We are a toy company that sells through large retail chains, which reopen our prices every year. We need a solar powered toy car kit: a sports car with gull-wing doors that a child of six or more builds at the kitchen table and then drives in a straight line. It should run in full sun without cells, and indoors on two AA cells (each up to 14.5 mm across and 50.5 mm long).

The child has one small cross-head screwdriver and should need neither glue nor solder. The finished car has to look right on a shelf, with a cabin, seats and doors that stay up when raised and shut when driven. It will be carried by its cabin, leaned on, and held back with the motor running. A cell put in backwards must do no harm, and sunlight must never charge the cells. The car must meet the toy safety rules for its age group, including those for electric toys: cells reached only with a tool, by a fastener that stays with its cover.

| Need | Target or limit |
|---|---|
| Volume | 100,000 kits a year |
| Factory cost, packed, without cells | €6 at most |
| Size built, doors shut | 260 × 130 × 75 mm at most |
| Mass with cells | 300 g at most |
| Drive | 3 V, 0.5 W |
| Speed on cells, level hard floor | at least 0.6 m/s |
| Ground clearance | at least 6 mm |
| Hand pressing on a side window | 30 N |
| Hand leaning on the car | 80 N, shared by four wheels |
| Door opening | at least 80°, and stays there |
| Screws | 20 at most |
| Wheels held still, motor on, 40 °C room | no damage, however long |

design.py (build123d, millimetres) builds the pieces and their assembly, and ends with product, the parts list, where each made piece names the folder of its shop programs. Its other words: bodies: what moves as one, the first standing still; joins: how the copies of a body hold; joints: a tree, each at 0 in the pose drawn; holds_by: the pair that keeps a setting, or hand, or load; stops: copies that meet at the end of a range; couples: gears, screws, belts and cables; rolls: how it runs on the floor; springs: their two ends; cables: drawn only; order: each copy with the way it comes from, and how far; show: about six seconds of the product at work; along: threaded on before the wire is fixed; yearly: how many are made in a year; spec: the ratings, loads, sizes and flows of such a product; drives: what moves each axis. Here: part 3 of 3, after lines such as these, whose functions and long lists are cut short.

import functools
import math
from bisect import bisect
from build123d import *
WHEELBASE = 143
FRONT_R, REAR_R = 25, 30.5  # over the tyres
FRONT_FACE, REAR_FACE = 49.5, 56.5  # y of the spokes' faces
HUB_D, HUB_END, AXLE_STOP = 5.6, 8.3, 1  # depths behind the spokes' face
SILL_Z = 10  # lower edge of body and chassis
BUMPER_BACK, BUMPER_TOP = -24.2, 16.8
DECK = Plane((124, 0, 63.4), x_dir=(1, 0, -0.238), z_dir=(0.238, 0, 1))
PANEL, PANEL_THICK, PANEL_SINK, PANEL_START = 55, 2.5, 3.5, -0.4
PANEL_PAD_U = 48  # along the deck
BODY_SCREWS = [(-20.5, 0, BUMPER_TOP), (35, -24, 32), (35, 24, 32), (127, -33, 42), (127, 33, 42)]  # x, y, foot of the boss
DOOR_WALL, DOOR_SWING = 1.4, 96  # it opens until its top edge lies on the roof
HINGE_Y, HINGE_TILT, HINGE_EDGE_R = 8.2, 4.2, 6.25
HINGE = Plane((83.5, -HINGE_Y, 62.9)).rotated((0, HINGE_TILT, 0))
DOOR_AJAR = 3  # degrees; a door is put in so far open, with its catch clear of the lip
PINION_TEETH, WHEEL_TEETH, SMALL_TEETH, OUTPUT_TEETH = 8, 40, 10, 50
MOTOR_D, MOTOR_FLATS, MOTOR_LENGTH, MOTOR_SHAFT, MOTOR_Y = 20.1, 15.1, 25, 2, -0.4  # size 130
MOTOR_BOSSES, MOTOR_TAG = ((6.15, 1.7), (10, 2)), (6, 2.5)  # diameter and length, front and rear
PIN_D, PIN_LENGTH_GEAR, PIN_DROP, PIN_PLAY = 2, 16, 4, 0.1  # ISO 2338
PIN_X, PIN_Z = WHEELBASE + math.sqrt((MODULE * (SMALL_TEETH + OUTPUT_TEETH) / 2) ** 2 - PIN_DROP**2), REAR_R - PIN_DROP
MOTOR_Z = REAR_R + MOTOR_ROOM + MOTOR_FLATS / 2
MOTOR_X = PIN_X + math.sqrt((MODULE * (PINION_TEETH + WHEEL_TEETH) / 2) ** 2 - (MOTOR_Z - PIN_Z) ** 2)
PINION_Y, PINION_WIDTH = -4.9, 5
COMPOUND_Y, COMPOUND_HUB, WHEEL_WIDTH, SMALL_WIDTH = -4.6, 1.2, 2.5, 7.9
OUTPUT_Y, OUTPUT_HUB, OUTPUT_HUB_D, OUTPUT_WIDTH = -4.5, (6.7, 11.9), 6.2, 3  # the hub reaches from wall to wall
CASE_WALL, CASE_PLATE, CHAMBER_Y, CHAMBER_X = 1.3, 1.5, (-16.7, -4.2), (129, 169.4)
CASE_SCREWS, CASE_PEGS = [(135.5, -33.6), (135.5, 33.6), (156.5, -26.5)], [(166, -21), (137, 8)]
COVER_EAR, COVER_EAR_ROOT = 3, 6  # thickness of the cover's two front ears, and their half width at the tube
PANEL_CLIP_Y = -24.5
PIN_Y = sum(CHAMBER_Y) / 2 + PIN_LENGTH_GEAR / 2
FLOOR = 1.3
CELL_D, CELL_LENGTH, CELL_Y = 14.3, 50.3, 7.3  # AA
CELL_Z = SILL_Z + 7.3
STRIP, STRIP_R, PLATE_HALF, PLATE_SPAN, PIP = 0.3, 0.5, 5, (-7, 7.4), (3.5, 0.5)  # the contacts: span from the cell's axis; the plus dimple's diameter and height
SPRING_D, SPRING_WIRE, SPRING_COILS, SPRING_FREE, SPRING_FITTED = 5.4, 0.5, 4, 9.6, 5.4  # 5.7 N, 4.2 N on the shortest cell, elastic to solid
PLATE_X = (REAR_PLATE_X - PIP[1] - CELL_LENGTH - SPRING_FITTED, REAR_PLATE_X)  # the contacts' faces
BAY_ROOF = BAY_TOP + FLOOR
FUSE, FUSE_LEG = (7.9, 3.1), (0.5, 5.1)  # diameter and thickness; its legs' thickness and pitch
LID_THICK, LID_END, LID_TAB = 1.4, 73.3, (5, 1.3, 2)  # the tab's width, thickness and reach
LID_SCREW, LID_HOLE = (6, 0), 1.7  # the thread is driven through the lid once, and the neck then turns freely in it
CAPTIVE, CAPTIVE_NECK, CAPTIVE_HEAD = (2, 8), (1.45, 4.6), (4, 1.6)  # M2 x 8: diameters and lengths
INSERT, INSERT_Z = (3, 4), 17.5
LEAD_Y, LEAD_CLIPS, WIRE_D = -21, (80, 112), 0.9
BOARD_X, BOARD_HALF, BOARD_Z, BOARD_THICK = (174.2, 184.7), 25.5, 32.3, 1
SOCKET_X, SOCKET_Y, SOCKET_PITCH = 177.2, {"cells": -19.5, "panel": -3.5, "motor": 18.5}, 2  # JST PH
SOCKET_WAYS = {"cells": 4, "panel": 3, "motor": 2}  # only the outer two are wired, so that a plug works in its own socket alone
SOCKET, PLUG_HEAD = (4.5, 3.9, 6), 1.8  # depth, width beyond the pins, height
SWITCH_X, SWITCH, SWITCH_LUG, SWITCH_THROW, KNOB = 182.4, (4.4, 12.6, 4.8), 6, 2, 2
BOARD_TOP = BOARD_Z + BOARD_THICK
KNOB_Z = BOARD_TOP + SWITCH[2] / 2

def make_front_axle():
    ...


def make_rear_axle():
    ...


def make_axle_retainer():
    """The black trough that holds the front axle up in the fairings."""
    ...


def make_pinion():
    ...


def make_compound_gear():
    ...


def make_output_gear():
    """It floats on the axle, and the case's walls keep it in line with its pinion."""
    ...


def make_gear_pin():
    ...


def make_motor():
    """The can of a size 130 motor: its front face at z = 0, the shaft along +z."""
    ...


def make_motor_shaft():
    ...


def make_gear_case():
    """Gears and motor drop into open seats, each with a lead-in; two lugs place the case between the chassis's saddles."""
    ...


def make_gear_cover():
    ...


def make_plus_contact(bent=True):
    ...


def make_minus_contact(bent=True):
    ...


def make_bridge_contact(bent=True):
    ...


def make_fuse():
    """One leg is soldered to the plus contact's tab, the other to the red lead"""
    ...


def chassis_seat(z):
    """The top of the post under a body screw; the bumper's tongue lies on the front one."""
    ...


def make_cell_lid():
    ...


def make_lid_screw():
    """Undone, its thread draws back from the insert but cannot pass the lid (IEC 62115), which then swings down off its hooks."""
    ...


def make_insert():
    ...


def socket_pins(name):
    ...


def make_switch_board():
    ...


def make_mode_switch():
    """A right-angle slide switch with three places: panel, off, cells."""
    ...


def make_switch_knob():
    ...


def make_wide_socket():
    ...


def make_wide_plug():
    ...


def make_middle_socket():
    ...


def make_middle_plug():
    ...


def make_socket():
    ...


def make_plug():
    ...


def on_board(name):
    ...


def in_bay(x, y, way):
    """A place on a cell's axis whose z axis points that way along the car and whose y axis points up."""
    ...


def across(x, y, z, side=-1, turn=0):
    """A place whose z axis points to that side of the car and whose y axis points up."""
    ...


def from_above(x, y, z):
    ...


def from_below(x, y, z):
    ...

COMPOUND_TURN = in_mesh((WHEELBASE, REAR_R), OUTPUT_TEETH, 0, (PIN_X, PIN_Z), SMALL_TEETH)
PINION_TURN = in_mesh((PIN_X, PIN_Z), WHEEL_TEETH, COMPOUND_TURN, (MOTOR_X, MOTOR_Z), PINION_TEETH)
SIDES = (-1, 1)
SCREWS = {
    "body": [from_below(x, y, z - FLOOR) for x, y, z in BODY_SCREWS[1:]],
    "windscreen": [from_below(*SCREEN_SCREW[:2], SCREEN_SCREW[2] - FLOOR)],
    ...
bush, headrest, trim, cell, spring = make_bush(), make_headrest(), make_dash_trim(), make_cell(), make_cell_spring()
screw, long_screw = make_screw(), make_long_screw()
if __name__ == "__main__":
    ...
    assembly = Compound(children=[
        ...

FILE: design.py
        across(0, 0, FRONT_R) * make_front_axle(),  # Front axle-1
        across(WHEELBASE, 0, REAR_R) * make_rear_axle(),  # Rear axle-1
        *[across(0, side * (FRONT_FACE - HUB_END), FRONT_R, side) * bush for side in SIDES],  # Bush
        *[across(WHEELBASE, side * (REAR_FACE - HUB_END), REAR_R, side) * bush for side in SIDES],  # Bush
        Location() * make_axle_retainer(),  # Axle retainer-1
        Location() * make_gear_case(),  # Gear case-1
        Location() * make_gear_cover(),  # Gear cover-1
        across(MOTOR_X, MOTOR_Y, MOTOR_Z) * make_motor(),  # Motor-1
        across(MOTOR_X, MOTOR_Y, MOTOR_Z) * make_motor_shaft(),  # Motor shaft-1
        across(MOTOR_X, PINION_Y, MOTOR_Z, turn=PINION_TURN) * make_pinion(),  # Pinion-1
        across(PIN_X, COMPOUND_Y, PIN_Z, turn=COMPOUND_TURN) * make_compound_gear(),  # Compound gear-1
        across(PIN_X, PIN_Y, PIN_Z) * make_gear_pin(),  # Gear pin-1
        across(WHEELBASE, OUTPUT_Y, REAR_R) * make_output_gear(),  # Output gear-1
        in_bay(PLATE_X[1] + STRIP, -CELL_Y, -1) * make_plus_contact(),  # Plus contact-1
        Location() * make_fuse(),  # Fuse-1
        in_bay(PLATE_X[1] + STRIP, CELL_Y, -1) * make_minus_contact(),  # Minus contact-1
        in_bay(PLATE_X[0] - STRIP, 0, 1) * make_bridge_contact(),  # Bridge contact-1
        *[in_bay(x, -way * CELL_Y, way) * spring for x, way in zip(PLATE_X, (1, -1))],  # Cell spring
        *[in_bay(x + way * SPRING_FITTED, -way * CELL_Y, way) * cell for x, way in zip(PLATE_X, (1, -1))],  # Cell
        Location() * make_cell_lid(),  # Cell lid-1
        from_above(*LID_SCREW, INSERT_Z) * make_insert(),  # Insert-1
        from_below(*LID_SCREW, SILL_Z - LID_THICK) * make_lid_screw(),  # Lid screw-1
        Location((0, 0, BOARD_Z)) * make_switch_board(),  # Switch board-1
        Location((SWITCH_X, 0, BOARD_TOP)) * make_mode_switch(),  # Mode switch-1
        Location((SWITCH_X, 0, KNOB_Z)) * make_switch_knob(),  # Switch knob-1
        on_board("cells") * make_wide_socket(),  # Wide socket-1
        on_board("cells") * make_wide_plug(),  # Wide plug-1
        on_board("panel") * make_middle_socket(),  # Middle socket-1
        on_board("panel") * make_middle_plug(),  # Middle plug-1
        on_board("motor") * make_socket(),  # Socket-1
        on_board("motor") * make_plug(),  # Plug-1
        *[place * screw for places in SCREWS.values() for place in places],  # Screw
        from_below(*BODY_SCREWS[0][:2], chassis_seat(BUMPER_TOP) - FLOOR) * long_screw,  # Long screw-1
        *[from_above(x, y, REAR_R + seat) * long_screw for (x, y), seat in zip(CASE_SCREWS, (COVER_EAR, COVER_EAR, CASE_PLATE))],  # Long screw
    ])


def made(name, material, finish, **more):
    return name, {"folder": name.lower().replace(" ", "_"), "material": material, "finish": finish, **more}


def screws(job):
    jobs = [name for name, places in SCREWS.items() for _ in places]
    return [f"Screw-{n}" for n, name in enumerate(jobs, 1) if name == job]


def put(copies, way=None, travel=20, **more):
    return {"put": copies if isinstance(copies, list) else [copies], **({"from": way, "travel": travel} if way else {}), **more}


def group(name, *steps):
    return {"group": name, "steps": list(steps)}


def lead(colour, *points):
    return {"d": WIRE_D, "finish": f"{colour} plastic", "through": [["frame", list(p[:3]), list(p[3:])] for p in points]}


def plug_end(name, side):
    return SOCKET_X, SOCKET_Y[name] + side * socket_pins(name)[-1], BOARD_TOP + SOCKET[2] + PLUG_HEAD, 0, 0, -1


def cell_lead(colour, side):
    """From the fuse or the minus contact over the side of the bay, through the floor's clips and past the gear case to the plug."""
    y, z, roof = LEAD_Y + side * 0.6, SILL_Z + FLOOR + 0.7, BAY_ROOF + STRIP + WIRE_D / 2
    x, end = 50 - side * 6, plug_end("cells", side)  # the fuse lies between the two leads
    if side < 0:
        start = [(x, -CELL_Y - FUSE_LEG[1] - FUSE_LEG[0] / 2, roof, 0, -1, 0)]
    else:
        start = [(PLATE_X[1] - 3, CELL_Y, roof, -1, 0, 0), (x + 4, CELL_Y, roof, -1, 0, 0), (x, CELL_Y - 4, roof, 0, -1, 0)]
    return lead(colour, *start,
                (x, -16, roof, 0, -1, 0), (x, y - 4, roof - 4.5, 0, 0, -1), (x + 7, y - 4, z, 1, 0, 0), (66, y - 4, z, 1, 0, 0), (77, y, z, 1, 0, 0),
                (118, y, z, 1, 0, 0), (156, y, z, 1, 0, 0), (171.8, y, 27, 0.3, 0, 1), (172.4, y + 0.6, 34, 0, 0.1, 1),
                (171.2, end[1], end[2], 0, 0, 1), (174.2, end[1], end[2] + 3, 1, 0, 0), end)


def panel_lead(colour, side):
    """It lies in a loop in the gear cover's clip, so that it is plugged in with the body beside the chassis and stays clear as the body is closed."""
    pad = DECK.from_local_coords((PANEL_PAD_U, SOCKET_Y["panel"] + side * 1.6, -PANEL_SINK - 0.3))
    end, apart = plug_end("panel", side), side * 0.55
    x, y, back = 169 + apart, PANEL_CLIP_Y - apart, 181 - apart
    return lead(colour, (*pad, 0.1 * side, -1, -0.5), (x, -10, 45, 0, -1, -0.1), (x, -20, 44.3, 0, -1, 0), (164, y, 44, -1, 0, 0), (140, y, 44, -1, 0, 0),
                (136.5, y, 40.5, 0, 0, -1), (140, y, 37, 1, 0, 0), (165, y, 37, 1, 0, 0), (176, y - 2, 40, 1, 0, 0.4), (back, -22, 43.3, 0, 1, 0.1),
                (back, -12, 43.8, 0, 1, 0), (SOCKET_X + 1, end[1] - 3, end[2] + 3.2 + apart, -0.4, 1, 0), end)


def motor_lead(colour, side):
    x, y, z = MOTOR_X + side * MOTOR_TAG[0], MOTOR_Y + MOTOR_LENGTH + 2.5, MOTOR_Z + MOTOR_TAG[1]
    end, out = plug_end("motor", -side), y + 3.5 - side * 0.55
    return lead(colour, (x, y, z, 0, 1, 0), (x + 3.2, out, z, 1, 0, 0), (173.5, out, z + 0.5 - side * 0.5, 1, 0, 0.3),
                (SOCKET_X, out - 4, end[2] + 3 - side * 0.55, 0, -1, 0.1), (SOCKET_X, end[1] + 3, end[2] + 3 - side * 0.2, 0, -1, 0), end)

UP, DOWN, LEFT, RIGHT, AHEAD, BEHIND = [0, 0, 1], [0, 0, -1], [0, -1, 0], [0, 1, 0], [-1, 0, 0], [1, 0, 0]
WHITE, BLACK, GREY, RED = "white plastic", "black plastic", "#707376 plastic", "#b81c20 plastic"
MOTOR = "brushed solar motor size 130 with knurled 2 mm shaft, 3 V 0.5 W, 6000 rpm"
SLIDE_SWITCH = "slide switch SK13D07 SP3T right angle, 30 V 0.5 A, with detents"
CONNECTORS = {"cells": ("Wide socket", "Wide plug"), "panel": ("Middle socket", "Middle plug"), "motor": ("Socket", "Plug")}
SOCKETS = [f"{socket}-1" for socket, _ in CONNECTORS.values()]
MESH = Vector(WHEELBASE, 0, REAR_R) + Vector(PIN_X - WHEELBASE, 0, -PIN_DROP) * OUTPUT_TEETH / (OUTPUT_TEETH + SMALL_TEETH)  # the output gear rolls in about it
RATIO = WHEEL_TEETH / PINION_TEETH * OUTPUT_TEETH / SMALL_TEETH

product = {
    "name": "Solar toy car kit",
    "yearly": 100000,
    "pieces": dict([
        *(made(name, "ABS", WHITE) for name in ("Body", "Bumper", "Front wheel", "Rear wheel")),
        *(made(name, "ABS", GREY) for name in ("Left door", "Right door")),
        *(made(name, "ABS", BLACK, set=True) for name in ("Wing", "Left mirror", "Right mirror", "Dashboard", "Steering wheel", "Dash trim")),
        *(made(name, "ABS", BLACK) for name in (
            "Chassis", "Cell lid", "Left vent", "Right vent", "Tail panel", "Mirror glass", "Headrest", "Hinge retainer", "Axle retainer",
            "Gear case", "Gear cover")),
        made("Cockpit", "ABS", RED),
        made("Windscreen", "PC", "#3a3438 clear plastic"),
        *(made(name, "PC", "clear") for name in ("Left window", "Right window")),
        *(made(name, "TPE", "black rubber") for name in ("Front tyre", "Rear tyre")),
        made("Hinge pad", "rubber EPDM", "black rubber"),
        *(made(name, "acetal (POM)", WHITE) for name in ("Pinion", "Output gear")),
        made("Bush", "acetal (POM)", BLACK),
        made("Compound gear", "PA6", WHITE),
        *(made(name, "cold-heading steel C10C", "nickel") for name in ("Front axle", "Rear axle")),
        *(made(name, "steel DC01", "nickel", set=True) for name in ("Plus contact", "Minus contact", "Bridge contact")),
        made("Cell spring", "spring steel", "nickel"),
        made("Switch board", "FR4", "green"),
        ("Solar panel", {"bought": "epoxy solar panel 55 x 55, 2.5 V 180 mA 0.45 W", "finish": "#2a2830 plastic", "material": "FR4", "grams": 8}),
        ("Motor", {"bought": MOTOR, "finish": "zinc steel", "grams": 16}),
        ("Motor shaft", {"bought": MOTOR, "finish": "steel", "grams": 0.8}),
        ("Mode switch", {"bought": SLIDE_SWITCH, "finish": "nickel", "grams": 0.6}),
        ("Switch knob", {"bought": SLIDE_SWITCH, "finish": BLACK, "grams": 0.1}),
        ("Fuse", {"bought": "resettable fuse with radial legs, holds 0.5 A, trips at 1 A, 60 V", "finish": "#d0a030 plastic", "grams": 0.4}),
        *((socket, {"bought": f"JST B{SOCKET_WAYS[name]}B-PH-K socket, 2 A", "finish": WHITE, "material": "PA6", "grams": 0.08 * SOCKET_WAYS[name]})
          for name, (socket, _) in CONNECTORS.items()),
        *((plug, {"bought": f"JST PHR-{SOCKET_WAYS[name]} plug, crimped, 2 A", "finish": WHITE, "material": "PA6", "grams": 0.05 * SOCKET_WAYS[name]})
          for name, (_, plug) in CONNECTORS.items()),
        ("Gear pin", {"bought": "ISO2338 2x16"}),
        ("Cell", {"bought": "CELL AA", "grams": 23}),
        ("Screw", {"bought": "TAPPING 2.2x6.5"}),
        ("Long screw", {"bought": "TAPPING 2.2x9.5"}),
        ("Insert", {"bought": "INSERT M2x4"}),
        ("Lid screw", {"bought": "captive pan head screw M2 x 8 with waisted shank, for battery covers", "finish": "zinc steel", "material": "steel", "grams": 0.25,
                       "threads": [{"male": True, "d": CAPTIVE[0], "pitch": 0.4, "from": [0, 0, -CAPTIVE_NECK[1]], "to": [0, 0, -CAPTIVE[1]]}]}),
    ]),
    "bodies": {
        "frame": ["Chassis-1"],
        "front wheels": ["Front axle-1", "Bush-1", "Bush-2", "Front wheel-1", "Front wheel-2", "Front tyre-1", "Front tyre-2"],
        "rear wheels": ["Rear axle-1", "Output gear-1", "Bush-3", "Bush-4", "Rear wheel-1", "Rear wheel-2", "Rear tyre-1", "Rear tyre-2"],
        "compound": ["Compound gear-1"],
        "rotor": ["Motor shaft-1", "Pinion-1"],
        "left wing door": ["Left door-1", "Left window-1", "Left mirror-1", "Mirror glass-1"],
        "right wing door": ["Right door-1", "Right window-1", "Right mirror-1", "Mirror glass-2"],
        "knob": ["Switch knob-1"],
    },
    "joins": [
        *([f"{end} wheel-{n}", f"{end} axle-1", "press"] for end in ("Front", "Rear") for n in (1, 2)),
        ["Pinion-1", "Motor shaft-1", "press"],
        # The tyres are stretched over the rims and lie between the lugs
        *([f"{end} tyre-{n}", f"{end} wheel-{n}", "press"] for end in ("Front", "Rear") for n in (1, 2)),
        *([f"Bush-{n}", "Front axle-1" if n < 3 else "Rear axle-1", "press"] for n in (1, 2, 3, 4)),
        ["Insert-1", "Chassis-1", "press"],  # set hot
        ["Cell spring-1", "Bridge contact-1", "solder"], ["Cell spring-2", "Minus contact-1", "solder"],
        ["Fuse-1", "Plus contact-1", "solder"],
        # The maker stakes and cements the trim before the kit is packed
        *([f"{side} door-1", f"{side} window-1", "glue"] for side in ("Left", "Right")),
        *([f"{side} mirror-1", f"{side} door-1", "stake"] for side in ("Left", "Right")),
        ["Wing-1", "Body-1", "stake"],
        *([copy, "Cockpit-1", "stake"] for copy in ("Dash trim-1", "Dash trim-2", "Dashboard-1", "Steering wheel-1")),
        *([f"Headrest-{n}", "Cockpit-1", "glue"] for n in (1, 2)),
        ["Mirror glass-1", "Left mirror-1", "glue"], ["Mirror glass-2", "Right mirror-1", "glue"],
        *([copy, "Body-1", "glue"] for copy in ("Left vent-1", "Right vent-1")),
        ["Solar panel-1", "Body-1", "glue"],  # double-sided tape
        *([copy, "Switch board-1", "solder"] for copy in ("Mode switch-1", *SOCKETS)),
        *([f"{plug}-1", f"{socket}-1", "press"] for socket, plug in CONNECTORS.values()),  # held by their contacts and a friction latch
    ],
    "joints": [
        {"name": "rear axle", "type": "hinge", "on": "frame", "moves": "rear wheels", "at": [WHEELBASE, 0, REAR_R], "axis": LEFT},
        {"name": "front axle", "type": "hinge", "on": "frame", "moves": "front wheels", "at": [0, 0, FRONT_R], "axis": LEFT},
        {"name": "compound gear", "type": "hinge", "on": "frame", "moves": "compound", "at": [PIN_X, COMPOUND_Y - 5, PIN_Z], "axis": LEFT},
        {"name": "motor", "type": "hinge", "on": "frame", "moves": "rotor", "at": [MOTOR_X, MOTOR_Y, MOTOR_Z], "axis": LEFT},
        {"name": "left door", "type": "hinge", "on": "frame", "moves": "left wing door", "at": list(HINGE.origin), "axis": list(-HINGE.x_dir),
         "range": [0, DOOR_SWING], "holds_by": ["Left door-1", "Hinge pad-1"]},
        {"name": "right door", "type": "hinge", "on": "frame", "moves": "right wing door", "at": list(HINGE.origin + Vector(0, 2 * HINGE_Y, 0)),
         "axis": list(HINGE.x_dir), "range": [0, DOOR_SWING], "holds_by": ["Right door-1", "Hinge pad-1"]},
        {"name": "mode", "type": "slide", "on": "frame", "moves": "knob", "at": [SWITCH_X, 0, KNOB_Z], "axis": LEFT,
         "range": [-SWITCH_THROW, SWITCH_THROW], "holds_by": ["Switch knob-1", "Mode switch-1"]},
    ],
    "stops": [
        *({"joint": f"{side.lower()} door", "at": at, "between": [f"{side} door-1", "Body-1"]} for side in ("Left", "Right") for at in (0, DOOR_SWING)),
        *({"joint": "mode", "at": side * SWITCH_THROW, "between": ["Switch knob-1", "Mode switch-1"]} for side in SIDES),
    ],
    "couples": [
        {"follows": "compound gear", "drive": "rear axle", "ratio": -OUTPUT_TEETH / SMALL_TEETH, "between": ["Compound gear-1", "Output gear-1"]},
        {"follows": "motor", "drive": "compound gear", "ratio": -WHEEL_TEETH / PINION_TEETH, "between": ["Pinion-1", "Compound gear-1"]},
    ],
    # The motor gives 0.4 mN m running and 1.2 stalled, and the gears pass on 80% of it; 240 rpm at the axle is 0.77 m/s
    "drives": [{"joint": "rear axle", "by": ["Motor-1", "Motor shaft-1"],
                "rated": 0.0004 * RATIO * 0.8, "peak": 0.0012 * RATIO * 0.8, "speed": 6000 * 6 / RATIO}],
    "rolls": {"along": AHEAD, "wheels": [["rear axle", "Rear tyre-1", "Rear tyre-2"], ["front axle", "Front tyre-1", "Front tyre-2"]],
              "driven_by": "rear axle"},
    "springs": [{"copy": f"Cell spring-{n}", "from": ["frame", [x, -way * CELL_Y, CELL_Z]], "to": ["frame", [x + way * SPRING_FITTED, -way * CELL_Y, CELL_Z]]}
                for n, x, way in zip((1, 2), PLATE_X, (1, -1))],
    # Rails: two AA cells, 3 V, through a resettable fuse on their plus contact, which holds 0.5 A and trips at 1 A, to the four-way socket; the
    # panel, 2.5 V 0.18 A, to the three-way socket. The mode switch feeds the motor on the two-way socket from one or the other; its
    # middle place stops the car. The motor takes 0.17 A at its rated load and 0.4 A stalled, which its winding bears for good.
    # The negatives are joined on the board. The cells' plug enters no other socket, so the panel
    # never reaches the cells. Leads are 28 AWG, good for 1 A.
    "cables": [cell_lead("red", -1), cell_lead("black", 1), panel_lead("red", -1), panel_lead("black", 1), motor_lead("red", 1), motor_lead("black", -1)],
    "order": [
        put("Chassis-1"),
        put("Insert-1", UP, 10),
        group("bridge", put("Bridge contact-1"), put("Cell spring-1", BEHIND, 10)), group("minus", put("Minus contact-1"), put("Cell spring-2", AHEAD, 10)),
        put("@bridge", DOWN, 25), put("@minus", DOWN, 25), put("Plus contact-1", DOWN, 25), put("Fuse-1", UP, 10),
        put("Tail panel-1", UP),
        group("board", put("Switch board-1"), put(["Mode switch-1", "Switch knob-1"], UP, 10), put(SOCKETS, UP, 10)),
        put("@board", path=[[-5, 0, 0], [0, 0, 25]]), put(screws("board"), UP),
        group("motor", put(["Motor-1", "Motor shaft-1"]), put("Pinion-1", LEFT, 10)),
        group("rear axle", put("Rear axle-1"), put("Output gear-1", LEFT, 55), put("Bush-3", LEFT, 25), put("Bush-4", RIGHT, 25)),
        group("compound", put("Gear pin-1"), put("Compound gear-1", LEFT)),
        put("Gear case-1", UP, 40), put("@compound", UP, 30),
        put("@rear axle", path=[[-1.2, 0, 1.2], [0, 0, 25]], turn={"at": list(MESH + Vector(0.05, 0, 0.2)), "axis": RIGHT, "angle": 10}),
        put("@motor", UP), put("Gear cover-1", UP, 25), put([f"Long screw-{n}" for n in (2, 3, 4)], UP),
        put(["Wide plug-1", "Plug-1"], UP, 10),
        group("cockpit", put("Cockpit-1"), put("Steering wheel-1", path=[[6, 0, 0], [0, 0, 25]]), put("Dashboard-1", UP, 10),
              put(["Dash trim-1", "Dash trim-2", "Headrest-1", "Headrest-2"], UP)),
        put("@cockpit", UP, 40),
        put("Bumper-1", UP),
        group("left door", put("Left door-1"), put("Left window-1", LEFT, 15), put("Left mirror-1", LEFT, 15), put("Mirror glass-1", BEHIND, 6)),
        group("right door", put("Right door-1"), put("Right window-1", RIGHT, 15), put("Right mirror-1", RIGHT, 15), put("Mirror glass-2", BEHIND, 6)),
        group("front axle", put("Front axle-1"), put("Bush-1", LEFT, 25), put("Bush-2", RIGHT, 25)),
        # The panel's plug goes down through the deck before the panel is taped in, and into its socket just before the body is closed
        group("body", put("Body-1"), put("Solar panel-1", UP), put("Wing-1", UP), put("Left vent-1", LEFT), put("Right vent-1", RIGHT),
              put("Windscreen-1", DOWN, 60), put(screws("windscreen"), DOWN, 60),
              put("@left door", LEFT, 45, turn={"at": list(HINGE.origin), "axis": list(-HINGE.x_dir), "angle": DOOR_AJAR}),
              put("@right door", RIGHT, 45, turn={"at": list(HINGE.origin + Vector(0, 2 * HINGE_Y, 0)), "axis": list(HINGE.x_dir), "angle": DOOR_AJAR}),
              put("Hinge pad-1", DOWN, 60), put("Hinge retainer-1", DOWN, 60), put(screws("hinges"), DOWN, 60),
              put("@front axle", DOWN, 25), put("Axle retainer-1", DOWN), put(screws("front axle"), DOWN)),
        put("Middle plug-1", UP, 10), put("@body", UP, 60), put([*screws("body"), "Long screw-1"], DOWN, 45),
        *(group(f"{end} {n}", put(f"{end} wheel-{n}"), put(f"{end} tyre-{n}", LEFT if n == 1 else RIGHT, 10)) for end in ("Front", "Rear") for n in (1, 2)),
        *(put(f"@{end} {n}", LEFT if n == 1 else RIGHT, 15) for end in ("Front", "Rear") for n in (1, 2)),
        put("Cell-1", DOWN), put("Cell-2", DOWN), put("Cell lid-1", path=[[-LID_TAB[2] - 0.3, 0, 0], [0, 0, -10]]), put("Lid screw-1", DOWN),
    ],
    "show": [
        {"move": {"left door": 70, "right door": 70}, "seconds": 1.3},
        {"move": {"left door": 0, "right door": 0}, "seconds": 1.2},
        {"move": {"mode": SWITCH_THROW}, "seconds": 0.4},
        {"move": {"rear axle": 720}, "seconds": 3, "steady": True},
        {"move": {"mode": 0}, "seconds": 0.3},
    ],
    "spec": {"size": [235, 115, 70], "grams": 233, "volts": 3, "watts": 0.5,
             "loads": [{"on": "Left window-1", "newtons": 30, "way": RIGHT}]},  # a hand that carries the car by its cabin
}
